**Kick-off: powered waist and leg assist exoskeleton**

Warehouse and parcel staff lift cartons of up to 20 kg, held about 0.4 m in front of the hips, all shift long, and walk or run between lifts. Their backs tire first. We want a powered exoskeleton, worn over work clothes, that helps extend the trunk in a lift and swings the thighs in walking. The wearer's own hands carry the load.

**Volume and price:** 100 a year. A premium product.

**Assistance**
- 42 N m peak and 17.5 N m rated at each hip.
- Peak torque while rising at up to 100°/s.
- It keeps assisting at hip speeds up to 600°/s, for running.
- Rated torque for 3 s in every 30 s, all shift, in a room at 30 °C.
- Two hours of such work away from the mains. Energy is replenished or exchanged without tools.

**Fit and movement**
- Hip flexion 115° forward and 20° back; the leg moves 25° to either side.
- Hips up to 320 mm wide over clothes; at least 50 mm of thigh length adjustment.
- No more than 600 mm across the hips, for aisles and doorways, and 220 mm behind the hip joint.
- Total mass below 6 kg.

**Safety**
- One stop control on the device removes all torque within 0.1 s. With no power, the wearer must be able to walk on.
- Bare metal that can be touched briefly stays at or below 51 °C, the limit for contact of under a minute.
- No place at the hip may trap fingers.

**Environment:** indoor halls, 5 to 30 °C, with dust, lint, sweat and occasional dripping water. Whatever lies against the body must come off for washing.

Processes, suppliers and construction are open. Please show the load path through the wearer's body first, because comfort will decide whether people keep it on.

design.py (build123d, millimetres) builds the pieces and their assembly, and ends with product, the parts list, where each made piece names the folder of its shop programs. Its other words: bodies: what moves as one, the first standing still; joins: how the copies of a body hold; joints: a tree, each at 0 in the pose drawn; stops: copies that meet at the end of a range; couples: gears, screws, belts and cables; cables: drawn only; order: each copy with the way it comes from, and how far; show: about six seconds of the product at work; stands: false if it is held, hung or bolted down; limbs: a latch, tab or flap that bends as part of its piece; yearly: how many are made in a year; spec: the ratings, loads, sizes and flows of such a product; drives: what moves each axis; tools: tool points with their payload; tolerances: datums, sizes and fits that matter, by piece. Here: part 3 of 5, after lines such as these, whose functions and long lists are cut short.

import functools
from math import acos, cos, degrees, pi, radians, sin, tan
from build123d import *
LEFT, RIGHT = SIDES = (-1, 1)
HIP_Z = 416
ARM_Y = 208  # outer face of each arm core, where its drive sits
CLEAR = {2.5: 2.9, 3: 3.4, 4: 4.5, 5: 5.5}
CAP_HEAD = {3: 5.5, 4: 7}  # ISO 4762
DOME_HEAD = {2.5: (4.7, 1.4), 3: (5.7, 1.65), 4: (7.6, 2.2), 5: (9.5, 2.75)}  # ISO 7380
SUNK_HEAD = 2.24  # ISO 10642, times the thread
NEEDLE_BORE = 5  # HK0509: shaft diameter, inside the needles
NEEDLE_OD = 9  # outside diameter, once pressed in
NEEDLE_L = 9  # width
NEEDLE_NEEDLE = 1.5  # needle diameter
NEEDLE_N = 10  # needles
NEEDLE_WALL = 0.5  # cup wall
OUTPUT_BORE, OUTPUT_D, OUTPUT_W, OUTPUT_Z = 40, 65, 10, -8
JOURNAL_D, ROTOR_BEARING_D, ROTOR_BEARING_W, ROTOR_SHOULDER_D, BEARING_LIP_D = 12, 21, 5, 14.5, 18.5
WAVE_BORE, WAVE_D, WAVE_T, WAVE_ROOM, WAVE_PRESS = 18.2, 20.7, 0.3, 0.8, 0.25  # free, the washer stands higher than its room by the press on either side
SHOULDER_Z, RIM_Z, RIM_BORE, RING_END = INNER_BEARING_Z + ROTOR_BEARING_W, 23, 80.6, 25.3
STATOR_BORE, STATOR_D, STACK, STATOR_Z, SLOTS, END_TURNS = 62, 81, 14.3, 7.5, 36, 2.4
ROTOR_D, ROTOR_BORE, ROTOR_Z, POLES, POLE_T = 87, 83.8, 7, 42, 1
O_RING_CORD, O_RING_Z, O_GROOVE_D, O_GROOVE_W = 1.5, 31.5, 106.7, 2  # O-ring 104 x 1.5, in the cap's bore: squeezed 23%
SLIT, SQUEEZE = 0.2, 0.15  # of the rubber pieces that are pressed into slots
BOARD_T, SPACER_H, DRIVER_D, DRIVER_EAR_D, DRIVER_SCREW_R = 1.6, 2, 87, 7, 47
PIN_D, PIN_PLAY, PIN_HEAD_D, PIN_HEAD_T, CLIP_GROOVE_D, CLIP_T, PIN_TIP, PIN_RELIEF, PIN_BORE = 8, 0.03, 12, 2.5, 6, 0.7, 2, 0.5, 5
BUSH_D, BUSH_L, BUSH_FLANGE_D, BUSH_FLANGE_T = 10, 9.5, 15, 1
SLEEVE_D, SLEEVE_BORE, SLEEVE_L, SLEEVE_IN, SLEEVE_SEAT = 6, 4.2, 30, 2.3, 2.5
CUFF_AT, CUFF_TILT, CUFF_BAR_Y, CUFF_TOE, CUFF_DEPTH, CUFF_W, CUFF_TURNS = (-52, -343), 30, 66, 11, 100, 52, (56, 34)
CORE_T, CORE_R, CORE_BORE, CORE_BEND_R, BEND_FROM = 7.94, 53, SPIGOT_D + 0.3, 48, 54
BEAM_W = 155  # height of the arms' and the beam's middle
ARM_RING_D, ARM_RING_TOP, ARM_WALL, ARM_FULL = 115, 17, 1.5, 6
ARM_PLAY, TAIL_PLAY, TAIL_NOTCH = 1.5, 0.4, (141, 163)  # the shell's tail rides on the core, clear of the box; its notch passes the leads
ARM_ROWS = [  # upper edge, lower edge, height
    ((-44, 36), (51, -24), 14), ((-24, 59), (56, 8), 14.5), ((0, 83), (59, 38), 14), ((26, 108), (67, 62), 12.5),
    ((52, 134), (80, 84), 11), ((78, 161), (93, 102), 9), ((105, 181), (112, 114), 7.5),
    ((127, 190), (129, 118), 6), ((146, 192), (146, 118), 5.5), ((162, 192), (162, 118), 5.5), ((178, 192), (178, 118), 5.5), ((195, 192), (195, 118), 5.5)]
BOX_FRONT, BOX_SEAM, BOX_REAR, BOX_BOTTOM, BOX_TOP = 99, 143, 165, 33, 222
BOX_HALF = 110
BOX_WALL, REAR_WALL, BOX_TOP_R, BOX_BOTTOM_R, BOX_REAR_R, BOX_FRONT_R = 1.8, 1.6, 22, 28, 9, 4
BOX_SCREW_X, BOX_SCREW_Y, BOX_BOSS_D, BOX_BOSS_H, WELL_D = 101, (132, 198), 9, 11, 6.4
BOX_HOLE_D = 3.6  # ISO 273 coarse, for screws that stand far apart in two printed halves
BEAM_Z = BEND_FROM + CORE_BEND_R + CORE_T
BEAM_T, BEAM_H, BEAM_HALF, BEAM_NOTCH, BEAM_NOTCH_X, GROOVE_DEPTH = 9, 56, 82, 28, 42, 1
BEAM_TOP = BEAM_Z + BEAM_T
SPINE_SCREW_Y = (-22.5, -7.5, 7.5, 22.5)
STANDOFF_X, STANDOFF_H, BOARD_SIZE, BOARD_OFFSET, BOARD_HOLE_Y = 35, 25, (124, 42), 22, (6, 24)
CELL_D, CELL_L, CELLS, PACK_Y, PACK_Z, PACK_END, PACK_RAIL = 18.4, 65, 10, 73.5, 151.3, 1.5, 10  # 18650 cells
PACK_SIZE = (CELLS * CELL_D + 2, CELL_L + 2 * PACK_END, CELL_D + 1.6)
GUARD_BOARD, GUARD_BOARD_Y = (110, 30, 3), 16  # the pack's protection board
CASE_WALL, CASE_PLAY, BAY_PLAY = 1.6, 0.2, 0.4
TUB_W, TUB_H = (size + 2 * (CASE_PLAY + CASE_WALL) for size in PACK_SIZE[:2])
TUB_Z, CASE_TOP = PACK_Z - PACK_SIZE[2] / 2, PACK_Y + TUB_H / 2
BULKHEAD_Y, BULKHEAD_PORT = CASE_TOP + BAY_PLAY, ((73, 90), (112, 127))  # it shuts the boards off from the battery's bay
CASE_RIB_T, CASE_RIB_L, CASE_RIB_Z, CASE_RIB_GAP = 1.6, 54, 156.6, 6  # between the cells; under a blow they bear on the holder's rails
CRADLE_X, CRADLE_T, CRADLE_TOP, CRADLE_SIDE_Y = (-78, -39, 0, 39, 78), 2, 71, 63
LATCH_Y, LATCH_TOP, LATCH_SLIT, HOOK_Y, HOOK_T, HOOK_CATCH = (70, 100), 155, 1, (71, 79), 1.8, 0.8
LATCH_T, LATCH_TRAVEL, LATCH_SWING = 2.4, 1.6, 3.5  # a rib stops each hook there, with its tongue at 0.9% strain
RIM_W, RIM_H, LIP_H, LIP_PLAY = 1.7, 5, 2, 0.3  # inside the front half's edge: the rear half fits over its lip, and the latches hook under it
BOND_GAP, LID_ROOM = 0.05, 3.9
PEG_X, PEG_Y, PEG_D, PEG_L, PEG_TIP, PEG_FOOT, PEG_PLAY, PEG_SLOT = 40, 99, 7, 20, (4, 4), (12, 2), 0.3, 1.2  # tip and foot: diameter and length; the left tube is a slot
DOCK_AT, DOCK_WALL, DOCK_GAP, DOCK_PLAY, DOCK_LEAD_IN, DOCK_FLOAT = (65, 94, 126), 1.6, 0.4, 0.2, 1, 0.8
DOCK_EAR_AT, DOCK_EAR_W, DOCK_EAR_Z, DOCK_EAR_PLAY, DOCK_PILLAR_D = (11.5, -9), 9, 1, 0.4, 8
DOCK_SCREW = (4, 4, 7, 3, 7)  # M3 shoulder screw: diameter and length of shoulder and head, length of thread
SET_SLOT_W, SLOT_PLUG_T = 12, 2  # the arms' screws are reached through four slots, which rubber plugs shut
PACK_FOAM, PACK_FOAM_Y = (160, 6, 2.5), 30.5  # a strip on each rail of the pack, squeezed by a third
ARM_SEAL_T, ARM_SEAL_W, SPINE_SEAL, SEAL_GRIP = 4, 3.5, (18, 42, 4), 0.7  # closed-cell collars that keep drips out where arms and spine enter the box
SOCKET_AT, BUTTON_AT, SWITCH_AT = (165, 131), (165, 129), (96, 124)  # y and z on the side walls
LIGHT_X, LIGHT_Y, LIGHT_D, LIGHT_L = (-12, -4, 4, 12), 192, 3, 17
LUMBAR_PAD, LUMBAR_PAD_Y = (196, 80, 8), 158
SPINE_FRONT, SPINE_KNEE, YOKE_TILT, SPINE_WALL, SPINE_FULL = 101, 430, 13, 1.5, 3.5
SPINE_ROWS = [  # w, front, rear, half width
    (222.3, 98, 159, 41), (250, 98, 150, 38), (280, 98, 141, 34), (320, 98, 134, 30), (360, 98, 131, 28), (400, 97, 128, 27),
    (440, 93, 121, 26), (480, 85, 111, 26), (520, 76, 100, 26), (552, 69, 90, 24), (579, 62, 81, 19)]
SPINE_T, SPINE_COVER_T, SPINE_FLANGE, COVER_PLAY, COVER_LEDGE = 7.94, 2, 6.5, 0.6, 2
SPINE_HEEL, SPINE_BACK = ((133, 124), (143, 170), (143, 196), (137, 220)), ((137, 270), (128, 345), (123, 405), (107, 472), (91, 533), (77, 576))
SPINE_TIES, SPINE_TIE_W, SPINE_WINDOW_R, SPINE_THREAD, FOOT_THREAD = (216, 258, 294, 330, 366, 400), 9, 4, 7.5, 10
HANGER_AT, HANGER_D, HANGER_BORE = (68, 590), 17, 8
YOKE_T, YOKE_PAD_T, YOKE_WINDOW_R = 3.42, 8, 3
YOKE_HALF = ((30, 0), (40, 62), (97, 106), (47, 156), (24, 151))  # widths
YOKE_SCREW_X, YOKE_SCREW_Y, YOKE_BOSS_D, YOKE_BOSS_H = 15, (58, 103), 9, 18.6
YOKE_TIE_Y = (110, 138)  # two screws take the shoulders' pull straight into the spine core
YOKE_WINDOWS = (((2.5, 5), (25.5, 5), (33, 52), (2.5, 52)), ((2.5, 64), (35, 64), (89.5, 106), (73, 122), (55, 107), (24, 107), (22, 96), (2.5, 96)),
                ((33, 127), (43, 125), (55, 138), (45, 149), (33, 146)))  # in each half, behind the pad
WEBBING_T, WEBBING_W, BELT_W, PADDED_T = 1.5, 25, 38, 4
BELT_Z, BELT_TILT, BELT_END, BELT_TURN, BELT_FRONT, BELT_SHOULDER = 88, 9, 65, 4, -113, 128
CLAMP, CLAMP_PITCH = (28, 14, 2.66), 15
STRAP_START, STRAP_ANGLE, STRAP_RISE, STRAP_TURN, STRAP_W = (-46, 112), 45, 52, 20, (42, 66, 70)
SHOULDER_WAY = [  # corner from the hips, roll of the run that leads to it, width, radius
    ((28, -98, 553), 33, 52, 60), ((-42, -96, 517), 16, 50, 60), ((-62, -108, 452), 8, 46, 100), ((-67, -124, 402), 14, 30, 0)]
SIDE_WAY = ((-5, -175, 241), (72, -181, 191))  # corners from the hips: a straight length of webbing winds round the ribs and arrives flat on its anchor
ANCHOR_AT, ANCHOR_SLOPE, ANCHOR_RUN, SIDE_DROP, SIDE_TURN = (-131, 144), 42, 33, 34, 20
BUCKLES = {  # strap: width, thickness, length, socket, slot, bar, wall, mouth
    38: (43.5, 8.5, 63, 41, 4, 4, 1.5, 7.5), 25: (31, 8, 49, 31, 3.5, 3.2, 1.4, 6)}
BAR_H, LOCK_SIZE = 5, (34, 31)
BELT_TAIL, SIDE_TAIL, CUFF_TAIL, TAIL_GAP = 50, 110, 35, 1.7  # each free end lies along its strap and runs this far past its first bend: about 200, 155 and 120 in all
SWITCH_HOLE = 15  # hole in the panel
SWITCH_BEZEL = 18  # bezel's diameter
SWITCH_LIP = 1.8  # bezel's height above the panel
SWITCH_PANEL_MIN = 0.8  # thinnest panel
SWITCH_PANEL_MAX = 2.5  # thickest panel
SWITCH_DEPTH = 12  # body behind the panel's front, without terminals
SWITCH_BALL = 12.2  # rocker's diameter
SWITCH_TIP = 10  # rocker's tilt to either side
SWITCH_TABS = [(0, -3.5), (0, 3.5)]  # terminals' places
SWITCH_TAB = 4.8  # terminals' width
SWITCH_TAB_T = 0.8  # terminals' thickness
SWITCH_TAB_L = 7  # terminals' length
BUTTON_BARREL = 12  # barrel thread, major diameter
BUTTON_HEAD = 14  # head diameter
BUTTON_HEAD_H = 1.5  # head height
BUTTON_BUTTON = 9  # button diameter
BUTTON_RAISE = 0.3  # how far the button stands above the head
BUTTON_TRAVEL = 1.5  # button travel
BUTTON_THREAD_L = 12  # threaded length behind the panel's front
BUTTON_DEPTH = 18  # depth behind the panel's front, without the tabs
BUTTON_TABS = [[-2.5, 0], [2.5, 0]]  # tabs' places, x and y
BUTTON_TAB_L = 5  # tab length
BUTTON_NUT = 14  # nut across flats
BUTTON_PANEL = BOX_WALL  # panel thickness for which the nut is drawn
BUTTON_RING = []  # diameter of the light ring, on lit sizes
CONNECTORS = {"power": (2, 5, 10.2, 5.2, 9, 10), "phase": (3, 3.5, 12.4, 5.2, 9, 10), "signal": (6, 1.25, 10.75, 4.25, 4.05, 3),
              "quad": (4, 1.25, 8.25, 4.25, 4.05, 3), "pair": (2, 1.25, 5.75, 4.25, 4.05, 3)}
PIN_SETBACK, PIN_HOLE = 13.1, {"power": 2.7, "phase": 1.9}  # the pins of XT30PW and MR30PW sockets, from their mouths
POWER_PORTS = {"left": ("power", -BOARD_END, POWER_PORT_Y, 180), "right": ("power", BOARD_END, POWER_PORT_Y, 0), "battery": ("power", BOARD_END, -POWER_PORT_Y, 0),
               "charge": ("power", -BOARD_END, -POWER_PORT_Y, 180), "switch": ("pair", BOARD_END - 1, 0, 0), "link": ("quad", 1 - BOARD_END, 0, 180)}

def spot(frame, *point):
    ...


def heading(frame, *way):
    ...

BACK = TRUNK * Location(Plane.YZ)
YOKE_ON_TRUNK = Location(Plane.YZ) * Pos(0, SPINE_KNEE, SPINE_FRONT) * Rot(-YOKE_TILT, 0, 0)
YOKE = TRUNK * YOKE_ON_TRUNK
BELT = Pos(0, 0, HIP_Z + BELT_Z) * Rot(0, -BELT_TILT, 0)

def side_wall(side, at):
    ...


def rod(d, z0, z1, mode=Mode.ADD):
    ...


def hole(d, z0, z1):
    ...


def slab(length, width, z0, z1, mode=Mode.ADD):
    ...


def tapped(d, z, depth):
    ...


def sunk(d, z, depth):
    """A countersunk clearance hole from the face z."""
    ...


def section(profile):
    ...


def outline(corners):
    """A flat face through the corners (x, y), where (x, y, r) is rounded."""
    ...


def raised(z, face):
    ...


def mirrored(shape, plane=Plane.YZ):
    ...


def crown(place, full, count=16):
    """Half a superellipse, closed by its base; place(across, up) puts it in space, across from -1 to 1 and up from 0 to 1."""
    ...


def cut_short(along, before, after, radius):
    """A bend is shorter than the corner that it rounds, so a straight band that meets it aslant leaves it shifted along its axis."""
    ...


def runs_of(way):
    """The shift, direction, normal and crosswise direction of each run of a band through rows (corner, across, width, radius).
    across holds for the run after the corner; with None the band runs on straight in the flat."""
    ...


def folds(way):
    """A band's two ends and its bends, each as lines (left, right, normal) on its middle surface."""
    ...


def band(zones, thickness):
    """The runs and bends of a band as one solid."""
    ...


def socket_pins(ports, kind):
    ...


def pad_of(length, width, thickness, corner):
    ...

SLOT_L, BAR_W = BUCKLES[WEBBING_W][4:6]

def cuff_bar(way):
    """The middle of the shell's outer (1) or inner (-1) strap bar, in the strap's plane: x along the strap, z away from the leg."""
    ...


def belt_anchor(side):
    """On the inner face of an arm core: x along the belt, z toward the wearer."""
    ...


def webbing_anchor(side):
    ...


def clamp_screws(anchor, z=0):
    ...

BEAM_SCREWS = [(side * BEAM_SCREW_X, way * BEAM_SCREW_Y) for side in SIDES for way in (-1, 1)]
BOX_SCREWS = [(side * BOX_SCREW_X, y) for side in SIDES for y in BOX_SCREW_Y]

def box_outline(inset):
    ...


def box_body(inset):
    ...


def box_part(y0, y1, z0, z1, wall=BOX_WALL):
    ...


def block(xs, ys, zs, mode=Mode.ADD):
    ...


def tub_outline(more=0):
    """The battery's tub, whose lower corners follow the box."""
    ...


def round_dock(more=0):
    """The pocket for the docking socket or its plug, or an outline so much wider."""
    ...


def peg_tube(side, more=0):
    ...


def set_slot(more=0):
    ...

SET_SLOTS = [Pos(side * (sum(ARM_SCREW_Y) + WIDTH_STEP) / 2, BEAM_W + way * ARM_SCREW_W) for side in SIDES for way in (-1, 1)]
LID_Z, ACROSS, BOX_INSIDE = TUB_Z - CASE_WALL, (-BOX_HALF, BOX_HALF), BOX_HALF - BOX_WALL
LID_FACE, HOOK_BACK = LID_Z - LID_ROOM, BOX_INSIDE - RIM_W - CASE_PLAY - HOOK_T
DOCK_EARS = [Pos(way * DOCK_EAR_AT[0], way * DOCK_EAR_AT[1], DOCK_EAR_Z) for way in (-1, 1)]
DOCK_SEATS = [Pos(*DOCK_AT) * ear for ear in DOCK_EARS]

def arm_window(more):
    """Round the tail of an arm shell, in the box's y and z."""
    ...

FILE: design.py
def make_box_front():
    with BuildPart() as front:
        add(box_part(0, 2 * BOX_TOP, 0, BOX_SEAM))
        with BuildPart(mode=Mode.ADD):  # all that stands inside
            with BuildSketch(Plane.XY.offset(BOX_SEAM)):
                add(box_outline(1))
                add(box_outline(BOX_WALL + RIM_W), mode=Mode.SUBTRACT)
                add(tub_outline(BAY_PLAY + 0.1), mode=Mode.SUBTRACT)
            extrude(amount=-RIM_H)
            with Locations(*[(x + 2 * x / abs(x), y) for x, y in BOX_SCREWS]):
                slab(BOX_BOSS_D + 4, BOX_BOSS_D, BOX_SEAM - BOX_BOSS_H, BOX_SEAM)
            with Locations(*[(x, BEAM_W + y) for x, y in BEAM_SCREWS]):
                rod(12, BOX_FRONT, BEAM_Z)
            with BuildPart(mode=Mode.ADD):  # the battery's cradle: five ribs, a stub at each side and a ledge on the bulkhead
                for x in CRADLE_X:
                    block((x - CRADLE_T / 2, x + CRADLE_T / 2), (BOX_BOTTOM, CRADLE_TOP), (BOX_FRONT, BOX_SEAM))
                for side in SIDES:
                    block((side * (TUB_W / 2 - 3), side * BOX_HALF), (CRADLE_SIDE_Y - CRADLE_T / 2, CRADLE_SIDE_Y + CRADLE_T / 2), (BOX_FRONT, BOX_SEAM))
                block(ACROSS, (BULKHEAD_Y, BULKHEAD_Y + CASE_WALL), (BOX_FRONT, BOX_SEAM))
                extrude(Plane.YZ * outline([(BULKHEAD_Y + 0.1, LID_Z), (CASE_TOP - CASE_WALL, LID_Z), (BULKHEAD_Y + 0.1, LID_Z - 2 * CASE_WALL)]), TUB_W / 2, both=True)
                extrude(raised(LID_Z, tub_outline(BAY_PLAY)), BOX_REAR - LID_Z, mode=Mode.SUBTRACT)
            block(BULKHEAD_PORT[0], (CASE_TOP, BULKHEAD_Y + 2 * CASE_WALL), BULKHEAD_PORT[1], Mode.SUBTRACT)
            with Locations(*DOCK_SEATS):
                rod(DOCK_PILLAR_D, BOX_FRONT - DOCK_AT[2] - DOCK_EAR_Z, 0)
                hole(4, -8.5, 0)
            mouth = LID_FACE - PEG_FOOT[1] - BAY_PLAY
            for side in SIDES:  # tubes for the pegs, each with a web to the bulkhead
                extrude(raised(BOX_FRONT, peg_tube(side, CASE_WALL)), mouth - BOX_FRONT)
                block((side * PEG_X - CASE_WALL / 2, side * PEG_X + CASE_WALL / 2), (PEG_Y, BULKHEAD_Y), (BOX_FRONT, mouth))
                extrude(raised(BOX_FRONT, peg_tube(side)), mouth - BOX_FRONT, mode=Mode.SUBTRACT)
            add(box_body(BOX_WALL / 2), mode=Mode.INTERSECT)
        with BuildPart(mode=Mode.ADD):  # the lip that the rear half fits over
            with BuildSketch(Plane.XY.offset(BOX_SEAM)):
                add(box_outline(REAR_WALL + LIP_PLAY))
                add(box_outline(BOX_WALL + RIM_W), mode=Mode.SUBTRACT)
            extrude(amount=LIP_H)
            block(ACROSS, (BULKHEAD_Y + CASE_WALL + LIP_PLAY, BOX_TOP), (BOX_SEAM, BOX_REAR), Mode.INTERSECT)
        with Locations(*BOX_SCREWS):
            hole(4, BOX_SEAM - 8, BOX_SEAM)
        with Locations(*[(x, BEAM_W + y) for x, y in BEAM_SCREWS]):
            sunk(4, BOX_FRONT, BEAM_Z - BOX_FRONT)
        for place in SET_SLOTS:
            extrude(raised(BOX_FRONT, place * set_slot()), BOX_WALL, mode=Mode.SUBTRACT)
        for side in SIDES:
            extrude(Plane.YZ.offset(side * BOX_HALF) * arm_window(ARM_PLAY), 8, both=True, mode=Mode.SUBTRACT)
        with Locations((0, BOX_TOP)):
            slab(SPINE_T + 0.6, 12, SPINE_FRONT + 1.5, BOX_REAR, Mode.SUBTRACT)
        for side, at, d in ((LEFT, SOCKET_AT, 8.4), (RIGHT, BUTTON_AT, BUTTON_BARREL + 0.4), (RIGHT, SWITCH_AT, SWITCH_HOLE)):
            with Locations(side_wall(side, at)):
                hole(d, -BOX_WALL - 0.5, 1)
    return front.part


def make_box_rear():
    with BuildPart() as rear:
        add(box_part(BULKHEAD_Y, 2 * BOX_TOP, BOX_SEAM, 2 * BOX_REAR, REAR_WALL))
        with BuildPart(mode=Mode.ADD):
            block(ACROSS, (BULKHEAD_Y, BULKHEAD_Y + CASE_WALL), (BOX_SEAM, BOX_REAR))
            with Locations(*BOX_SCREWS):
                rod(BOX_BOSS_D + 0.4, BOX_SEAM, BOX_REAR)
            with Locations(*[(x, LIGHT_Y) for x in LIGHT_X]):
                rod(LIGHT_D + 3, BOX_REAR - 10, BOX_REAR)
            add(box_body(BOX_WALL / 2), mode=Mode.INTERSECT)
        with Locations(*BOX_SCREWS):
            hole(BOX_HOLE_D, BOX_SEAM, BOX_REAR)
            hole(WELL_D, BOX_SEAM + 3, BOX_REAR)
        with Locations(*[(x, LIGHT_Y) for x in LIGHT_X]):
            hole(LIGHT_D + 0.3, BOX_SEAM, BOX_REAR)
            hole(LIGHT_D + 1.4, BOX_REAR - 1, BOX_REAR)
    return rear.part


def hook_outline(side):
    """In x and z: its stem passes the rim, its barb catches under it, and its nose leads in at 25 degrees."""
    edge, catch = BOX_INSIDE - RIM_W, BOX_SEAM - RIM_H - CASE_PLAY
    face, back, barb = edge - CASE_PLAY, HOOK_BACK, edge + HOOK_CATCH
    nose = catch - 0.5 - (barb - back - 1) / tan(radians(25))
    corners = [(BOX_INSIDE + 1, BOX_SEAM + CASE_PLAY), (face, BOX_SEAM + CASE_PLAY), (face, catch), (barb, catch), (barb, catch - 0.5), (back + 1, nose), (back, nose), (back, LATCH_TOP - 5), (BOX_INSIDE + 1, LATCH_TOP - 0.5)]
    return outline([(side * x, z) for x, z in corners])


def make_battery_case():
    pack_w, pack_h, pack_t = PACK_SIZE
    with BuildPart() as case:
        add(box_part(0, CASE_TOP, BOX_SEAM, 2 * BOX_REAR))
        with BuildPart(mode=Mode.ADD):
            extrude(raised(TUB_Z, tub_outline()), BOX_REAR - TUB_Z)
            for side in SIDES:
                block((side * (BOX_HALF - BOX_BOTTOM_R + 4), side * BOX_HALF), (BOX_BOTTOM, PACK_Y - pack_h / 2 + 3), (BOX_SEAM, BOX_REAR))
                block((side * TUB_W / 2, side * (HOOK_BACK - LATCH_TRAVEL)), [(sum(HOOK_Y) + way * CASE_RIB_T) / 2 for way in (-1, 1)], (BOX_SEAM + CASE_PLAY, BOX_REAR))  # the hook's stop
                block((side * (BOX_HALF - LATCH_T), side * BOX_HALF), (LATCH_Y[0], CASE_TOP), (BOX_SEAM + CASE_PLAY, LATCH_TOP + LATCH_SLIT))  # the tongue and its root
            block(ACROSS, (CASE_TOP - CASE_WALL, CASE_TOP), (BOX_SEAM, BOX_REAR))
            with Locations((0, PACK_Y)):
                slab(pack_w + 2 * CASE_PLAY, pack_h + 2 * CASE_PLAY, TUB_Z, BOX_REAR, Mode.SUBTRACT)
            with Locations(*[((k - CELLS / 2) * CELL_D, PACK_Y) for k in range(1, CELLS)]):
                slab(CASE_RIB_T, pack_h - 2 * (PACK_RAIL + CASE_PLAY), CASE_RIB_Z, BOX_REAR)
                slab(CASE_RIB_T, CASE_RIB_L, TUB_Z + pack_t + CASE_PLAY, BOX_REAR)
            with Locations((0, PACK_Y)):  # the middle rib leaves room for the pack's thermistor
                slab(CELL_D, CASE_RIB_GAP, TUB_Z, BOX_REAR, Mode.SUBTRACT)
            add(box_body(BOX_WALL / 2), mode=Mode.INTERSECT)
        for side in SIDES:  # a tongue in each side wall carries the hook
            wall = (side * (BOX_HALF - LATCH_T - 1), side * (BOX_HALF + 1))
            block(wall, (LATCH_Y[0] - LATCH_SLIT, LATCH_Y[0]), (BOX_SEAM, LATCH_TOP + LATCH_SLIT), Mode.SUBTRACT)
            block(wall, LATCH_Y, (LATCH_TOP, LATCH_TOP + LATCH_SLIT), Mode.SUBTRACT)
            block(wall, LATCH_Y, (BOX_SEAM, BOX_SEAM + CASE_PLAY), Mode.SUBTRACT)
            with Locations(side_wall(side, (LATCH_Y[1], LATCH_TOP + LATCH_SLIT))):  # the slit ends round
                hole(2 * LATCH_SLIT, -LATCH_T - 1, 1)
            extrude(Plane.XZ.offset(-HOOK_Y[1]) * hook_outline(side), HOOK_Y[1] - HOOK_Y[0], dir=(0, -1, 0))
    return case.part


def make_battery_lid():
    length, width, _ = GUARD_BOARD
    xs, ys, floor = (-length / 2 - 1, DOCK_AT[0] + 4.5), [PACK_Y + GUARD_BOARD_Y + way * (width + 1) / 2 for way in (-1, 1)], TUB_Z - LID_ROOM
    walled, nose = lambda ends: (ends[0] - CASE_WALL, ends[1] + CASE_WALL), Pos(*DOCK_AT) * Pos(0, 0, DOCK_GAP)
    with BuildPart() as lid:
        extrude(raised(LID_Z, tub_outline()), CASE_WALL)
        block(walled(xs), walled(ys), (LID_FACE, TUB_Z))  # the room for the protection board and the plug's leads
        extrude(nose * round_dock(DOCK_WALL), floor - nose.position.Z)
        chamfer(lid.edges().group_by(Axis.Z)[0], DOCK_WALL / 2)
        block(xs, ys, (floor, TUB_Z), Mode.SUBTRACT)
        extrude(nose * round_dock(), CONNECTORS["power"][5], mode=Mode.SUBTRACT)
        extrude(nose * round_dock(-0.8), TUB_Z - nose.position.Z, mode=Mode.SUBTRACT)  # the plug stops on a shoulder
        peg = turned([(0, 0), (PEG_FOOT[0] / 2, 0), (PEG_FOOT[0] / 2, -PEG_FOOT[1]), (PEG_D / 2, -PEG_FOOT[1]), (PEG_D / 2, PEG_TIP[1] - PEG_L), (PEG_TIP[0] / 2, -PEG_L), (0, -PEG_L)])
        with Locations(*[(side * PEG_X, PEG_Y, LID_FACE) for side in SIDES]):
            add(peg)
    return lid.part


def make_dock_carrier():
    """About the mouth of the socket."""
    (_, _, width, height, length, _), bore = CONNECTORS["power"], DOCK_WALL + DOCK_PLAY
    top = LID_FACE - BAY_PLAY - DOCK_AT[2]
    with BuildPart() as carrier:
        extrude(raised(-length - 1.2, round_dock(DOCK_WALL)), length)
        extrude(raised(-DOCK_WALL, round_dock(bore + DOCK_WALL)), top + DOCK_WALL)
        with BuildSketch(Plane.XY.offset(DOCK_EAR_Z)):
            SlotCenterPoint((0, 0), DOCK_EAR_AT, DOCK_EAR_W)
        extrude(amount=DOCK_SCREW[1] - DOCK_EAR_PLAY)
        extrude(round_dock(bore), top, mode=Mode.SUBTRACT)
        chamfer(carrier.faces().sort_by(Axis.Z)[-1].inner_wires()[0].edges(), DOCK_LEAD_IN)
        extrude(round_dock(), -length, mode=Mode.SUBTRACT)
        with Locations((height / 2, 0)):  # for the socket's pins and leads
            slab(1.5 * height, width - 1.6, -2 * length, -length, Mode.SUBTRACT)
        with Locations(*DOCK_EARS):
            hole(DOCK_SCREW[0] + 2 * DOCK_FLOAT, 0, DOCK_SCREW[1])
    return carrier.part


def make_slot_plug():
    with BuildPart() as plug:
        extrude(set_slot(SQUEEZE), SLOT_PLUG_T)
    return plug.part


def make_arm_seal():
    """About the middle of the arm: x up the back, y rearward."""
    with BuildPart() as seal:
        with BuildSketch():
            add(Pos(-BEAM_W, 0) * arm_window(ARM_PLAY + ARM_SEAL_W))
            (_, upper), (_, lower), height = ARM_ROWS[-1]
            under = CORE_T + 2
            add(Face(crown(lambda across, up: (across * ((upper - lower) / 2 - SEAL_GRIP), BEAM_Z - under + up * (height + under - SEAL_GRIP)), ARM_FULL, 24)), mode=Mode.SUBTRACT)
            with Locations((0, BOX_FRONT)):
                Rectangle(2 * BEAM_W, 2 * (BEAM_Z - CORE_T - BOX_FRONT + 1), mode=Mode.SUBTRACT)
        extrude(amount=ARM_SEAL_T)
    return seal.part


def make_spine_seal():
    """From the spine core's front edge: y rearward."""
    width, length, thickness = SPINE_SEAL
    with BuildPart() as seal:
        with BuildSketch():
            RectangleRounded(width, length, 3, align=(Align.CENTER, Align.MIN))
            Rectangle(SPINE_T - 2 * SEAL_GRIP, 2 * (SPINE_BACK[0][0] - SPINE_EDGE - COVER_PLAY - SEAL_GRIP), mode=Mode.SUBTRACT)
        extrude(amount=thickness)
    return seal.part


def board_holes(way):
    return [(side * STANDOFF_X, way * (y - BOARD_OFFSET)) for side in SIDES for y in BOARD_HOLE_Y]


def lumbar_board(way):
    with BuildPart() as board:
        add(pad_of(*BOARD_SIZE, BOARD_T, 2))
        with Locations(*board_holes(way)):
            hole(3.2, 0, BOARD_T)
    return board.part

def make_power_board():
    with BuildPart() as board:
        add(lumbar_board(-1))
        with Locations(*socket_pins(POWER_PORTS, "power")):
            hole(PIN_HOLE["power"], 0, BOARD_T)
    return board.part


def make_main_board():
    return lumbar_board(1)


def make_battery_foam():
    return pad_of(*PACK_FOAM, 2)


def make_lumbar_pad():
    return pad_of(*LUMBAR_PAD, 16)


# ================================================================ spine and yoke
def on_yoke(h, z=0):
    """u and w of a point h up the yoke."""
    p = spot(YOKE_ON_TRUNK, 0, h, z)
    return (p.X, p.Z)


SPINE_FOOT, SPINE_EDGE = BEAM_TOP - GROOVE_DEPTH, SPINE_FRONT + SPINE_COVER_T
COVER_SCREW_W, SHELL_SCREW_W = (SPINE_TIES[1], SPINE_TIES[4]), SPINE_TIES[1]
YOKE_TIES = [Pos(*on_yoke(h)) * Rot(0, 0, YOKE_TILT) for h in YOKE_TIE_Y]


def spine_back_at(w):
    rows = [(SPINE_BACK[0][0], 0), *SPINE_BACK]
    return next(a[0] + (b[0] - a[0]) * (w - a[1]) / (b[1] - a[1]) for a, b in zip(rows, rows[1:]) if w <= b[1])


def spine_outline():
    bottom = BEAM_W - BEAM_H / 2
    with BuildSketch() as shape:
        add(outline([(SPINE_FOOT, bottom - 3), (*SPINE_HEEL[0], 4), *[(*c, 12) for c in SPINE_HEEL[1:]], *[(*c, 60) for c in SPINE_BACK[:-1]], SPINE_BACK[-1], on_yoke(160, 9), on_yoke(160),
                     (*on_yoke(-SPINE_COVER_T / sin(radians(YOKE_TILT))), 40), (SPINE_EDGE, 208, 10), (SPINE_FOOT, bottom + BEAM_H + 3, 5)]))
        with Locations(HANGER_AT):
            Circle(HANGER_D / 2)
            Circle(HANGER_BORE / 2, mode=Mode.SUBTRACT)
        for a, b in zip(SPINE_TIES, SPINE_TIES[1:]):
            low, high, front = a + SPINE_TIE_W / 2, b - SPINE_TIE_W / 2, SPINE_EDGE + SPINE_FLANGE
            corners = [(front, low), (spine_back_at(low) - SPINE_FLANGE, low), (spine_back_at(high) - SPINE_FLANGE, high), (front, high)]
            add(outline([(*corner, SPINE_WINDOW_R) for corner in corners]), mode=Mode.SUBTRACT)
    return shape.sketch


def make_spine_core():
    with BuildPart() as core:
        extrude(spine_outline(), SPINE_T / 2, both=True)
        with Locations(*[Pos(SPINE_FOOT, BEAM_W + y) * Rot(0, 90, 0) for y in SPINE_SCREW_Y]):
            tapped(4, 0, FOOT_THREAD)
        with Locations(*[Pos(SPINE_EDGE, w) * Rot(0, 90, 0) for w in COVER_SCREW_W]):
            tapped(3, 0, SPINE_THREAD)
        with Locations(*[place * Rot(0, 90, 0) for place in YOKE_TIES]):
            tapped(4, 0, SPINE_THREAD)
        with Locations(Pos(SPINE_BACK[0][0], SHELL_SCREW_W) * Rot(0, -90, 0)):
            tapped(3, 0, SPINE_THREAD)
    return core.part


def spine_body(wall):
    wires = []
    for k, (w, front, rear, half) in enumerate(SPINE_ROWS):
        w -= wall * (k in (0, len(SPINE_ROWS) - 1))
        front -= wall / 2
        wires.append(crown(lambda across, up: Vector(front + up * (rear - wall - front), across * (half - wall), w), SPINE_FULL))
    return Solid.make_loft(wires)


YOKE_SCREWS = [(side * YOKE_SCREW_X, y) for y in YOKE_SCREW_Y for side in SIDES]
SHELL_SEAT = SPINE_BACK[0][0] + 4


def cover_outline(inset):
    rows = [(half - SPINE_WALL - COVER_PLAY - inset, w + (0.2 if k == 0 else 0)) for k, (w, _, _, half) in enumerate(SPINE_ROWS) if w < SPINE_KNEE]
    rows.append((rows[-1][0] - 1, SPINE_KNEE - 14))
    with BuildSketch() as shape:
        with BuildLine():
            Spline(*rows)
            Spline(*[(-x, y) for x, y in rows])
            for x, y in (rows[0], rows[-1]):
                Line((x, y), (-x, y))
        make_face()
    return shape.sketch


def make_spine_shell():
    with BuildPart() as shell:
        add(spine_body(0))
        add(spine_body(SPINE_WALL), mode=Mode.SUBTRACT)
        with BuildPart(mode=Mode.ADD):  # ledges behind the cover's edges, and ribs that sit on the core
            with BuildSketch(Plane.YZ.offset(SPINE_EDGE + 0.2)):
                add(cover_outline(-COVER_LEDGE))
                add(cover_outline(COVER_LEDGE), mode=Mode.SUBTRACT)
            extrude(amount=SPINE_WALL)
            with Locations(*[YOKE_ON_TRUNK * Pos(0, y) for y in YOKE_SCREW_Y]):
                slab(2 * YOKE_SCREW_X, 4, 0, YOKE_BOSS_H + 4)
            with Locations(Pos(0, 0, SHELL_SCREW_W) * Rot(0, 90, 0)):
                rod(10, SPINE_BACK[0][0], BOX_REAR)
            add(spine_body(SPINE_WALL / 2), mode=Mode.INTERSECT)
        with Locations(*[YOKE_ON_TRUNK * Pos(x, y) for x, y in YOKE_SCREWS]):
            rod(YOKE_BOSS_D, -1, YOKE_BOSS_H)
            hole(CLEAR[4], -2, YOKE_BOSS_H + 9)
            hole(YOKE_BOSS_D - 1, YOKE_BOSS_H, YOKE_BOSS_H + 9)
        with Locations(Pos(0, 0, SHELL_SCREW_W) * Rot(0, 90, 0)):
            hole(CLEAR[3], 0, BOX_REAR)
            hole(WELL_D, SHELL_SEAT, BOX_REAR)
        extrude(Plane.XZ * outline([(60, SPINE_KNEE), *[(u + 0.3, w) for u, w in SPINE_BACK[2:]], on_yoke(160, 9.5), (50, 600)]), SPINE_T / 2 + 0.3, both=True, mode=Mode.SUBTRACT)
        extrude(Plane.XZ * outline([(SPINE_FRONT, 200), (SPINE_FRONT, SPINE_KNEE), on_yoke(170), (40, 600), (40, 200)]), 60, both=True, mode=Mode.SUBTRACT)
    return shell.part


def make_spine_cover():
    with BuildPart() as cover:
        extrude(cover_outline(0), SPINE_COVER_T, dir=(0, 0, 1))
        with Locations(*[(0, w) for w in COVER_SCREW_W]):
            hole(CLEAR[3], 0, SPINE_COVER_T)
    return cover.part


def yoke_outline():
    return outline([(x, y, 9) for x, y in YOKE_HALF] + [(-x, y, 9) for x, y in YOKE_HALF[::-1]])


def strap_anchor(side):
    """On the yoke's rear face: x along the shoulder strap."""
    return Pos(-side * STRAP_START[0], STRAP_START[1]) * Rot(0, 0, 90 - side * STRAP_ANGLE) * Pos(CLAMP[0] / 2 + 1, 0)


YOKE_TAPS = [Pos(*p) for p in YOKE_SCREWS] + [p for side in SIDES for p in clamp_screws(strap_anchor(side))]


def yoke_blank():
    with BuildSketch() as blank:
        add(yoke_outline())
        for side in SIDES:
            for window in YOKE_WINDOWS:
                add(outline([(side * x, y, YOKE_WINDOW_R) for x, y in window]), mode=Mode.SUBTRACT)
    return blank.sketch


def make_yoke():
    with BuildPart() as yoke:
        extrude(yoke_blank(), -YOKE_T)
        with Locations(*YOKE_TAPS):
            hole(4, -YOKE_T, 0)
        with Locations(*[(0, y) for y in YOKE_TIE_Y]):
            sunk(4, -YOKE_T, YOKE_T)
    return yoke.part


def make_yoke_pad():
    with BuildPart() as pad:
        extrude(yoke_outline(), YOKE_PAD_T)
    return pad.part


# ================================================================ harness
TUCK = WEBBING_T * 0.8  # from a bar's face to the middle of the webbing that is wrapped round it
LOOP = BAR_H / 2 + TUCK
TIGHT = 1.5 * WEBBING_T


def rows_on(frame, width, corners):
    """Rows of a band whose corners (x, z, radius) lie in a frame's xz plane."""
    return [(spot(frame, x, 0, z), heading(frame, 0, 1, 0), width, radius) for x, z, radius in corners]


def sewn_end(bar, width, bar_w, tail=22):
    """An end that is wrapped round a bar and sewn down on itself; the band leaves along the bar's +x."""
    back, lap = -bar_w / 2 - TUCK, WEBBING_T + 0.05 - LOOP
    return rows_on(bar, width, [(tail, lap, 0), (11, lap, 3), (bar_w / 2 + TUCK, LOOP, TIGHT), (back, LOOP, TIGHT), (back, -LOOP, TIGHT)])


def pulled_end(bar, width, bar_w, onward, run_on):
    """A band that is threaded over a buckle's middle bar and back under its outer one, and leaves along +x through the rows onward.
    Its free end lies on it, round its first bend and a run further."""
    half = bar_w / 2 + TUCK
    rows = rows_on(bar, width, [(half, TAIL_GAP - PULLED, TIGHT), (half, LOOP, TIGHT), (-half, LOOP, TIGHT), (-half, -PULLED, TIGHT)]) + onward
    _, along, (before, after), across = runs_of(rows[3:6])
    corner, _, _, radius = onward[0]
    place = Vector(corner) + (before + along[0] * ((1 - before.dot(after)) / along[0].dot(after))) * TAIL_GAP
    radius += TAIL_GAP if along[1].dot(before) < 0 else -TAIL_GAP
    place += cut_short(along[0], before, after, radius)
    return [(place + along[1] * (radius * tan(radians(before.get_angle(after) / 2)) + run_on), across[1], width, 0), (place, None, width, radius)] + rows


PULLED = LOOP + WEBBING_T + 0.05


def backward(rows):
    """The same rows, for a band that arrives at that end."""
    return [(p, -across, width, radius) for p, across, width, radius in rows[::-1]]


def buckle_bars(strap):
    """Where a buckle's fixed bar and its middle bar lie, each with x toward its strap."""
    _, thick, length, socket, slot, bar, *_ = BUCKLES[strap]
    return Pos(bar / 2 - socket, 0, thick / 2) * Rot(0, 0, 180), Pos(length - socket - 1.5 * bar - slot, 0, thick / 2)


BELT_BUCKLE = Pos(BELT_FRONT, 9.5) * Rot(0, 0, 90) * Rot(-90, 0, 0) * Pos(0, 0, LOOP - BUCKLES[BELT_W][1] / 2)


def belt_way(side):
    fixed, middle = (BELT_BUCKLE * bar for bar in buckle_bars(BELT_W))
    bar = BUCKLES[BELT_W][5]
    start, z = (fixed, -LOOP) if side == LEFT else (middle, -PULLED)
    y, across = side * (ARM_Y - CORE_T - WEBBING_T / 2), heading(start, 0, 1, 0)
    onward = [((spot(start, 0, 0, z).X, side * BELT_SHOULDER, 0), across, BELT_W, 75), ((BELT_TURN, y, 0), across, BELT_W, 25), ((BELT_END, y, 0), across, BELT_W, 0)]
    return sewn_end(fixed, BELT_W, bar, 36) + onward if side == LEFT else pulled_end(middle, BELT_W, bar, onward, BELT_TAIL)


def strap_of(way, thickness, holes=()):
    with BuildPart() as strap:
        add(band(folds(way), thickness))
        for place in holes:
            with Locations(place):
                hole(CLEAR[4], -1, thickness + 1)
    return strap.part


def belt_holes(side):
    return clamp_screws(BELT.inverse() * belt_anchor(side))


def make_left_belt():
    return strap_of(belt_way(LEFT), WEBBING_T, belt_holes(LEFT))


def make_right_belt():
    return strap_of(belt_way(RIGHT), WEBBING_T, belt_holes(RIGHT))


def shoulder_way():
    """The left padded strap, in the yoke's frame."""
    start, back = strap_anchor(LEFT) * Pos(-CLAMP[0] / 2 - 1, 0, PADDED_T / 2), YOKE.inverse() * Pos(0, 0, HIP_Z)
    corners = [spot(start, STRAP_RISE, 0)] + [spot(back, *row[0]) for row in SHOULDER_WAY]
    across = [heading(back, 0, -1, 0).rotate(Axis(a, a - b), row[1]) for a, b, row in zip(corners, corners[1:], SHOULDER_WAY)]
    sizes = [(STRAP_W[1:], STRAP_TURN)] + [row[2:] for row in SHOULDER_WAY]
    return [(start.position, heading(start, 0, 1, 0), STRAP_W[0], 0)] + [(p, way, *size) for p, way, size in zip(corners, across + [None], sizes)]


def make_left_shoulder_strap():
    return strap_of(shoulder_way(), PADDED_T, clamp_screws(strap_anchor(LEFT)))


def make_right_shoulder_strap():
    return mirrored(make_left_shoulder_strap())


def strap_tip(side):
    """On the outer face of a padded strap, at its lower end: x onward, z away from the chest."""
    left, right, normal = folds(shoulder_way())[-1][0]
    place, across, normal = (Vector(-side * v.X, v.Y, v.Z) for v in ((left + right) / 2 + normal * PADDED_T / 2, right - left, normal))
    return YOKE * Location(Plane(place, x_dir=across.cross(normal) * -side, z_dir=normal))


LOCK_BAR = Pos(13, 0, LOOP + WEBBING_T / 2)
LOCK = LOCK_BAR * Pos((LOCK_SIZE[0] - BAR_W) / 2, 0)
LOCK_MIDDLE = LOCK_SIZE[0] / 2 - 1.5 * BAR_W - SLOT_L


def tab_way():
    bar = LOCK_BAR * Rot(0, 0, 180)
    return sewn_end(bar, WEBBING_W, BAR_W, 30) + rows_on(bar, WEBBING_W, [(48, -LOOP, 0)])


def make_lock_tab():
    return strap_of(tab_way(), WEBBING_T)


def webbing_way():
    """The left side strap, from the ladder lock under the arm to the frame, in the lumbar unit's frame."""
    back = BACK.inverse()
    bar, anchor = back * strap_tip(LEFT) * LOCK * Pos(LOCK_MIDDLE, 0), back * webbing_anchor(LEFT) * Pos(0, 0, WEBBING_T / 2)
    world = back * Pos(0, 0, HIP_Z)
    corners = [spot(bar, SIDE_DROP, 0, -PULLED), *(spot(world, *p) for p in SIDE_WAY), spot(anchor, -ANCHOR_RUN, 0), spot(anchor, CLAMP[0] / 2 + 1, 0)]
    return pulled_end(bar, WEBBING_W, BAR_W, [(corner, None, WEBBING_W, SIDE_TURN) for corner in corners], SIDE_TAIL)


def webbing_holes():
    return clamp_screws(BACK.inverse() * webbing_anchor(LEFT))


def make_left_side_strap():
    return strap_of(webbing_way(), WEBBING_T, webbing_holes())


def make_right_side_strap():
    return mirrored(make_left_side_strap())


KEEPER_L = 11  # from the shell's inner bar to the buckle's
CUFF_BUCKLE = cuff_bar(-1) * Pos(KEEPER_L, 0) * Rot(0, 0, 180) * buckle_bars(WEBBING_W)[0].inverse()


def keeper_way():
    near, far, over = -BAR_W / 2 - TUCK, KEEPER_L + BAR_W / 2 + TUCK, LOOP + WEBBING_T + 0.05
    return rows_on(Location(), WEBBING_W, [(1, LOOP, 0), (far, LOOP, TIGHT), (far, -LOOP, TIGHT), (near, -LOOP, TIGHT), (near, over, TIGHT), (KEEPER_L, over, 0)])


def make_buckle_keeper():
    return strap_of(keeper_way(), WEBBING_T)


def thigh_strap_way():
    """From the free end to the sewn one; it is plain webbing as far as the buckle may draw it in, and wide round the outside of the thigh."""
    bar, last = CUFF_BUCKLE * buckle_bars(WEBBING_W)[1], backward(sewn_end(cuff_bar(1), WEBBING_W, BAR_W, 20))
    corner = lambda p, way: (CUFF_DEPTH, p.Y + way * (CUFF_DEPTH - p.X) * tan(radians(CUFF_TOE)), 0)
    across = last[0][1]
    onward = [(corner(spot(bar, 0, 0, -PULLED), -1), across, WEBBING_W, CUFF_TURNS[1]), (corner(last[0][0], 1), across, (CUFF_W, CUFF_W - 4), CUFF_TURNS[0])]
    return pulled_end(bar, WEBBING_W, BAR_W, onward + last, CUFF_TAIL)


def make_thigh_strap():
    return strap_of(thigh_strap_way(), WEBBING_T)


def make_strap_clamp():
    with BuildPart() as clamp:
        add(pad_of(*CLAMP, 4))
        with Locations(*clamp_screws(Location())):
            hole(CLEAR[4], 0, CLAMP[2])
    return clamp.part


# ================================================================ bought parts
def screw(standard, d, length):
    """Socket screws to ISO 4762, 7380, 10642 and 4026, and a tapping screw."""
    r, tip = d / 2, 0.12 * d
    shank = [(0, -length), (r, -length, tip)]
    if standard == 4762:
        head, top = [(r, 0), (CAP_HEAD[d] / 2, 0), (CAP_HEAD[d] / 2, d, 0.1 * d)], d
    elif standard == 7380:
        across, top = DOME_HEAD[d]
        head = [(r, 0), (across / 2, 0), (across / 2, 0.15 * top), (0.45 * across, 0.45 * top), (0.37 * across, 0.77 * top), (0.24 * across, top)]
    elif standard == 10642:
        head, top = [(r, r - SUNK_HEAD * r), (SUNK_HEAD * r, 0)], 0
    elif standard == 4026:
        head, top = [(r, 0)], 0
    else:
        shank, head, top = [(0, -length), (0.3, -length), (r, 0.8 * d - length)], [(r, 0), (0.95 * d, 0), (0.95 * d, 0.48 * d), (0.62 * d, 0.83 * d)], 0.83 * d
    with BuildPart() as made:
        revolve(section(shank + head + [(0, top)]), Axis.Z)
        with BuildSketch(Plane.XY.offset(top)):
            RegularPolygon({4762: 0.375, 4026: 0.25}.get(standard, 0.31) * d, 6, major_radius=False)
        extrude(amount=-0.35 * d, mode=Mode.SUBTRACT)
    return made.part


def make_dock_screw():
    d, length, head, height, threaded_for = DOCK_SCREW
    with BuildPart() as made:
        revolve(section([(0, -threaded_for), (1.5, -threaded_for, 0.4), (1.5, 0), (d / 2, 0), (d / 2, length), (head / 2, length), (head / 2, length + height, 0.3), (0, length + height)]), Axis.Z)
        with BuildSketch(Plane.XY.offset(length + height)):
            RegularPolygon(1, 6, major_radius=False)
        extrude(amount=-1.6, mode=Mode.SUBTRACT)
    return made.part


def sleeve(bore, d, z0, z1):
    with BuildPart() as ring:
        rod(d, z0, z1)
        if bore:
            hole(bore, z0, z1)
    return ring.part


def turned(profile):
    with BuildPart() as piece:
        revolve(section(profile), Axis.Z)
    return piece.part


def dowel(d, length):
    return turned([(0, 0), (d / 2, 0, 0.1 * d), (d / 2, length, 0.06 * d), (0, length)])


def make_block_dowel():
    return turned([(SLEEVE_BORE / 2, 0), (SLEEVE_D / 2, 0, 0.3), (SLEEVE_D / 2, SLEEVE_L, 0.3), (SLEEVE_BORE / 2, SLEEVE_L)])


def make_output_outer_ring():
    p, h, c = 26.25, 2.7, OUTPUT_W / 2
    seal = [(p, 1.2), (p - 0.5, 0.7), (p - 0.5, 0.3), (p + 1.5, 0.3), (p + 1.5, 0)]  # its lip runs on the inner ring
    return turned([*seal, (OUTPUT_D / 2, 0, 0.5), (OUTPUT_D / 2, OUTPUT_W, 0.5), *[(r, OUTPUT_W - z) for r, z in seal[::-1]], (p, c + h), (p + h, c), (p, c - h)])


def make_output_inner_ring():
    p, h, c = 26, 2.7, OUTPUT_W / 2
    return turned([(OUTPUT_BORE / 2, 0, 0.5), (p - 0.25, 0), (p - 0.25, c - h), (p, c - h), (p + h, c), (p, c + h), (p - 0.25, c + h), (p - 0.25, OUTPUT_W), (OUTPUT_BORE / 2, OUTPUT_W, 0.5)])


def make_rotor_outer_ring():
    r, w = ROTOR_BEARING_D / 2, ROTOR_BEARING_W
    return turned([(9, 0), (r, 0, 0.3), (r, w, 0.3), (9, w), (9, w - 0.3), (7.5, w - 0.3), (7.5, 0.3), (9, 0.3)])


def make_rotor_inner_ring():
    return turned([(JOURNAL_D / 2, 0, 0.3), (7.45, 0), (7.45, ROTOR_BEARING_W), (JOURNAL_D / 2, ROTOR_BEARING_W, 0.3)])


def make_needle_cup():
    with BuildPart() as cup:
        Cylinder(NEEDLE_OD / 2, NEEDLE_L)
        fillet(cup.edges().filter_by(GeomType.CIRCLE), 0.8 * NEEDLE_WALL)  # drawn and rolled over
        Cylinder(NEEDLE_OD / 2 - NEEDLE_WALL, NEEDLE_L - 2 * NEEDLE_WALL, mode=Mode.SUBTRACT)
        Cylinder(NEEDLE_BORE / 2 + 0.2 * NEEDLE_NEEDLE, NEEDLE_L, mode=Mode.SUBTRACT)  # the lips keep the cage in
    return Pos(0, 0, NEEDLE_L / 2) * cup.part


def make_needle_needles():
    middle, room = (NEEDLE_BORE + NEEDLE_NEEDLE) / 2, NEEDLE_L - 2 * NEEDLE_WALL
    with BuildPart() as needles:
        Cylinder(middle + 0.25 * NEEDLE_NEEDLE, room - 0.2)  # the cage
        Cylinder(middle - 0.2 * NEEDLE_NEEDLE, room, mode=Mode.SUBTRACT)
        with PolarLocations(middle, NEEDLE_N):
            Cylinder(NEEDLE_NEEDLE / 2 - 0.01, room - 0.4 * NEEDLE_NEEDLE - 0.6)
    return Pos(0, 0, NEEDLE_L / 2) * needles.part


TOOTH_W, YOKE_R = 2.6, 33.3


def make_stator_stack():
    with BuildPart() as stack:
        with BuildSketch():
            Circle(STATOR_D / 2)
            Circle(STATOR_D / 2 - 0.9, mode=Mode.SUBTRACT)
            with PolarLocations(STATOR_D / 2, SLOTS, 180 / SLOTS):
                Rectangle(3, 1.4, mode=Mode.SUBTRACT)
            with PolarLocations(36.5, SLOTS):
                Rectangle(7, TOOTH_W)
            Circle(YOKE_R)
            Circle(STATOR_BORE / 2, mode=Mode.SUBTRACT)
        extrude(amount=STACK)
    return stack.part


def make_stator_windings():
    with BuildPart(mode=Mode.PRIVATE) as coil:
        with BuildSketch(Plane.YZ.offset(YOKE_R + 0.4)):
            with Locations((0, STACK / 2)):
                RectangleRounded(5.5, STACK + 2 * END_TURNS, 2.4)
                Rectangle(TOOTH_W, STACK, mode=Mode.SUBTRACT)
        extrude(amount=5.5)
    with BuildPart() as windings:
        add(sleeve(69, 76, -END_TURNS - 0.8, -END_TURNS + 0.6))  # the ring that links the coils
        with PolarLocations(0, SLOTS):
            add(coil.part)
    return windings.part


def make_magnet_ring():
    with BuildPart() as ring:
        add(sleeve(ROTOR_BORE, ROTOR_D, ROTOR_Z, RING_END))
        with PolarLocations(ROTOR_BORE / 2 - POLE_T / 2 + 0.1, POLES):
            slab(POLE_T + 0.2, 5, ROTOR_Z, ROTOR_Z + STACK + 1)
    return ring.part


def make_o_ring():
    with BuildPart() as ring:
        Torus((O_GROOVE_D - O_RING_CORD) / 2, O_RING_CORD / 2)
    return ring.part


def make_wave_washer():
    """Three waves, free: they stand a little into the bearing and the end plate."""
    rise = (WAVE_ROOM - WAVE_T) / 2 + WAVE_PRESS
    strip = section([(WAVE_BORE / 2, 0), (WAVE_D / 2, 0), (WAVE_D / 2, WAVE_T), (WAVE_BORE / 2, WAVE_T)])
    with BuildPart() as washer:
        for start in range(0, 360, 60):
            loft([Pos(0, 0, rise * (1 - cos(radians(3 * a))) - WAVE_PRESS) * Rot(0, 0, a) * strip for a in range(start, start + 61, 15)])
    return washer.part


def make_bush():
    with BuildPart() as bush:
        revolve(section([(PIN_D / 2, BUSH_FLANGE_T - BUSH_L), (BUSH_D / 2, BUSH_FLANGE_T - BUSH_L, 0.3), (BUSH_D / 2, 0), (BUSH_FLANGE_D / 2, 0), (BUSH_FLANGE_D / 2, BUSH_FLANGE_T), (PIN_D / 2, BUSH_FLANGE_T)]), Axis.Z)
        fillet(bush.edges().filter_by(GeomType.CIRCLE).group_by(Axis.Z)[-1].sort_by(SortBy.RADIUS)[0], 0.9 * BUSH_FLANGE_T)
    return bush.part


def make_clip():
    with BuildPart() as clip:
        add(sleeve(CLIP_GROOVE_D, 12, 0, CLIP_T))
        extrude(outline([(0, 2.6), (2.5, 2.6), (6, 4.5), (6, -4.5), (2.5, -2.6), (0, -2.6)]), CLIP_T, mode=Mode.SUBTRACT)
    return clip.part


def hexagon(across, z0, z1):
    with BuildSketch(Plane.XY.offset(z0)) as shape:
        RegularPolygon(across / 2, 6, major_radius=False)
    extrude(shape.sketch, z1 - z0)


def make_standoff():
    with BuildPart() as standoff:
        hexagon(5.5, 0, STANDOFF_H)
        rod(3, -6, 0)
        hole(3, STANDOFF_H - 8, STANDOFF_H)
    return standoff.part


def nut(d, across, thickness):
    with BuildPart() as made:
        hexagon(across, 0, thickness)
        hole(d, 0, thickness)
    return made.part


def make_socket(kind):
    """A board socket with its mouth at the origin, facing +x; the rib keys the plug."""
    pins, pitch, width, height, length, _ = CONNECTORS[kind]
    with BuildPart() as socket:
        with Locations((-length / 2, 0)):
            slab(length, width, 0, height)
        with Locations((0, 0)):
            slab(1.5 * length, width - 1.6, 0.6, height - 0.6, Mode.SUBTRACT)
        with Locations((-length / 2, width / 2 - 1.1)):
            slab(length, 0.8, height - 1.3, height)
        with Locations(*[(-1.2 * length, (k - (pins - 1) / 2) * pitch) for k in range(pins)]):
            slab(0.5 * length, 0.35 * pitch, 0, 0.55 * pitch)
    return socket.part


def make_plug(kind):
    _, _, width, height, length, out = CONNECTORS[kind]
    slimmer = 0.2 * (kind not in PIN_HOLE)  # the bodies of XT30 and MR30 plugs are as large as their sockets
    with BuildPart() as plug:
        with Locations((-0.35 * length, 0)):
            slab(0.7 * length, width - 1.58, 0.59, height - 0.59)
        with Locations((-length / 2, width / 2 - 1.1)):
            slab(length, 0.9, height - 1.35, height, Mode.SUBTRACT)
        with Locations((out / 2, 0)):
            slab(out, width - 2 * slimmer, slimmer, height)
        chamfer(plug.edges().group_by(Axis.X)[-1], 0.4)
    return plug.part


def make_battery_cells():
    with BuildPart() as cells:
        with Locations(*[Pos((k - (CELLS - 1) / 2) * CELL_D, 0) * Rot(90, 0, 0) for k in range(CELLS)]):
            rod(CELL_D + 0.1, -CELL_L / 2, CELL_L / 2)
    return cells.part


def make_battery_holder():
    width, height, thick = PACK_SIZE
    with BuildPart() as holder:
        with BuildSketch(Plane.XZ):
            RectangleRounded(width, thick, 4)
        extrude(amount=height / 2, both=True)
        slab(width - 2, height - 2 * PACK_RAIL, 0.7 - thick / 2, thick, Mode.SUBTRACT)
        add(make_battery_cells(), mode=Mode.SUBTRACT)
    return holder.part


def make_battery_board():
    with BuildPart() as board:
        slab(*GUARD_BOARD[:2], -BOARD_T, 0)
        with GridLocations(14, 14, 6, 2):
            slab(6, 5, -GUARD_BOARD[2], -BOARD_T)
    return board.part


def make_charge_socket():
    with BuildPart() as socket:
        revolve(section([(0, -13), (3.25, -13), (3.25, -8), (4, -8), (4, 0), (5, 0), (5, 2, 0.4), (2.85, 2), (2.85, -7), (1.05, -7), (1.05, 0.5), (0, 0.5)]), Axis.Z)
    return socket.part


def make_button_body():
    with BuildPart() as body:
        with Locations((0, 0, BUTTON_HEAD_H / 2)):
            Cylinder(BUTTON_HEAD / 2, BUTTON_HEAD_H)
        chamfer(body.edges().sort_by(Axis.Z)[-1], 0.8)
        with Locations((0, 0, -BUTTON_THREAD_L / 2)):
            Cylinder(BUTTON_BARREL / 2, BUTTON_THREAD_L)
        with Locations((0, 0, -BUTTON_DEPTH / 2)):
            Cylinder(BUTTON_BARREL / 2 - 1, BUTTON_DEPTH)  # plastic switch block
        with Locations(*[(x, y, -BUTTON_DEPTH - BUTTON_TAB_L / 2) for x, y in BUTTON_TABS]):
            Box(0.5, 2.2 if BUTTON_BARREL < 14 else 2.8, BUTTON_TAB_L)
        with Locations(*[Location((x, y, -BUTTON_DEPTH - BUTTON_TAB_L + 2), (0, 90, 0)) for x, y in BUTTON_TABS]):
            Cylinder(0.6, 1, mode=Mode.SUBTRACT)
        for ring in BUTTON_RING:  # light ring round the button
            with Locations((0, 0, BUTTON_HEAD_H)):
                Cylinder(ring / 2, 0.5, mode=Mode.SUBTRACT)
        with Locations((0, 0, BUTTON_HEAD_H - 2.6 - BUTTON_TRAVEL)):
            Cylinder(BUTTON_BUTTON / 2 + 0.1, 9, align=(Align.CENTER, Align.CENTER, Align.MIN), mode=Mode.SUBTRACT)
    return body.part


def make_button_button():
    with BuildPart() as button:
        with Locations((0, 0, BUTTON_HEAD_H - 2.5)):
            Cylinder(BUTTON_BUTTON / 2, 2.5 + BUTTON_RAISE, align=(Align.CENTER, Align.CENTER, Align.MIN))
        fillet(button.edges().sort_by(Axis.Z)[-1], 0.25)
    return button.part


def make_button_nut():
    with BuildPart() as nut:
        with BuildSketch(Plane.XY.offset(-BUTTON_PANEL)):
            RegularPolygon(BUTTON_NUT / 2, 6, major_radius=False)
            Circle(BUTTON_BARREL / 2 + 0.04, mode=Mode.SUBTRACT)
        extrude(amount=-3)
    return nut.part


def make_switch_body():
    r, down = SWITCH_HOLE / 2 - 0.15, (Align.CENTER, Align.CENTER, Align.MAX)
    with BuildPart() as body:
        Cylinder(SWITCH_BEZEL / 2, SWITCH_LIP, align=(Align.CENTER, Align.CENTER, Align.MIN))
        fillet(body.edges().group_by(Axis.Z)[-1], SWITCH_LIP / 2)
        Cylinder(r, SWITCH_DEPTH, align=down)
        with BuildSketch(Plane.XZ):
            for s in (-1, 1):
                with BuildLine():
                    Polyline((s * (r - 1), -SWITCH_PANEL_MIN), (s * (r + 0.15), -SWITCH_PANEL_MIN), (s * (r + 0.9), -SWITCH_PANEL_MAX - 0.4), (s * (r - 0.2), -SWITCH_DEPTH + 1), (s * (r - 1), -SWITCH_DEPTH + 1), close=True)
                make_face()
        extrude(amount=2.5, both=True)  # sprung wings: their slope grips the hole's back edge at any panel thickness
        Sphere(SWITCH_BALL / 2 + 0.2, mode=Mode.SUBTRACT)  # the seat that the rocker tips in
        with Locations(*[(x, y, 0.5 - SWITCH_DEPTH) for x, y in SWITCH_TABS]):
            Box(SWITCH_TAB, SWITCH_TAB_T, SWITCH_TAB_L + 0.5, align=down)
        with Locations(*[Location((x, y, 3 - SWITCH_DEPTH - SWITCH_TAB_L), (90, 0, 0)) for x, y in SWITCH_TABS]):
            Cylinder(SWITCH_TAB / 6, 2, mode=Mode.SUBTRACT)
    return body.part


def make_switch_rocker():
    r, up = SWITCH_BALL / 2, SWITCH_LIP - 0.2
    with BuildPart() as rocker:
        with Locations(Location((0, 0, 0), (SWITCH_TIP, 0, 0))):
            Sphere(r)  # a ball cut to a rocker, so that it tips in its seat without a gap
            with Locations((0, 0, -r / 2)):
                Box(2 * r, 2 * r, r, align=(Align.CENTER, Align.CENTER, Align.MAX), mode=Mode.SUBTRACT)
            for side, align in ((1, Align.MIN), (-1, Align.MAX)):
                with Locations(Location((0, 0, up), (side * SWITCH_TIP, 0, 0))):
                    Box(3 * r, 3 * r, 2 * r, align=(Align.CENTER, align, Align.MIN), mode=Mode.SUBTRACT)
            with Locations(Location((0, 0, up), (SWITCH_TIP, 0, 0))):
                with Locations((0, r / 2, 0)):
                    Box(r / 12, r / 3, 0.4, mode=Mode.SUBTRACT)  # I
            with Locations(Location((0, 0, up), (-SWITCH_TIP, 0, 0))):
                with Locations((0, -r / 2, 0)):
                    Torus(r / 6, r / 24, mode=Mode.SUBTRACT)  # O
    return rocker.part


def make_light_pipe():
    return turned([(0, -LIGHT_L), (LIGHT_D / 2, -LIGHT_L), (LIGHT_D / 2, -1), (LIGHT_D / 2 + 0.5, -1), (LIGHT_D / 2 + 0.5, 0.2, 0.3), (0, 0.2)])


def make_buckle_socket(strap):
    width, thick, _, socket, slot, bar, wall, mouth = BUCKLES[strap]
    deep, low, high = socket - 1.6 * bar - slot, (thick - BAR_H) / 2, (thick + BAR_H) / 2
    with BuildPart() as half:
        with BuildSketch():
            with Locations((-socket / 2, 0)):
                RectangleRounded(socket, width, 0.1 * width)
            with Locations(*[(-mouth - 0.45 * (deep - mouth), way * width * 0.62) for way in (-1, 1)]):  # bays where fingers reach the prongs
                Ellipse(0.42 * (deep - mouth), 0.27 * width, mode=Mode.SUBTRACT)
        extrude(amount=thick)
        extrude(Plane.XZ * outline([(0, 0), (0, thick), (-0.8 * deep, thick), (bar + slot - socket, high), (-socket, high), (-socket, low), (bar + slot - socket, low), (-0.8 * deep, 0)]), width, both=True, mode=Mode.INTERSECT)
        with Locations((-deep / 2, 0)):
            slab(deep, 0.84 * width, wall, thick - wall, Mode.SUBTRACT)
        with Locations((-mouth - 0.43 * (deep - mouth), 0)):
            slab(0.86 * (deep - mouth), width + 1, wall, thick - wall, Mode.SUBTRACT)
        with Locations((bar + slot / 2 - socket, 0)):
            slab(slot, strap + 1, 0, thick, Mode.SUBTRACT)
    return half.part


def make_buckle_plug(strap):
    width, thick, length, socket, slot, bar, wall, mouth = BUCKLES[strap]
    tip, base, prong, low, high = socket - 1.6 * bar - slot - 3, length - socket, 0.42 * width - 0.2, (thick - BAR_H) / 2, (thick + BAR_H) / 2
    with BuildPart() as half:
        with BuildSketch(Plane.XY.offset(wall + 0.2)):
            for way in (-1, 1):  # prongs, each with a shoulder behind the socket's mouth
                corners = [(1, prong - 0.09 * width), (1, prong), (-mouth - 0.05, prong), (-mouth - 0.05, width / 2), (-(mouth + tip) / 2, 0.47 * width), (-tip, 0.24 * width), (-tip, 0.17 * width), (-(mouth + tip) / 2, prong - 0.09 * width)]
                add(outline([(x, way * y) for x, y in corners]))
            with Locations((1 - tip * 0.42, 0)):
                Rectangle(tip * 0.84, 0.12 * width)
        extrude(amount=thick - 2 * wall - 0.4)
        extrude(Plane.XZ * outline([(0.1, 0), (0.1, thick), (0.1 * base, thick), (0.25 * base, high), (base, high), (base, low), (0.25 * base, low), (0.1 * base, 0)]), width / 2, both=True)
        fillet(half.edges().group_by(Axis.X)[-1].filter_by(Axis.Z), 0.08 * width)
        with Locations(*[(base - bar - slot / 2 - k * (bar + slot), 0) for k in (0, 1)]):
            slab(slot, strap + 1, 0, thick, Mode.SUBTRACT)
    return half.part
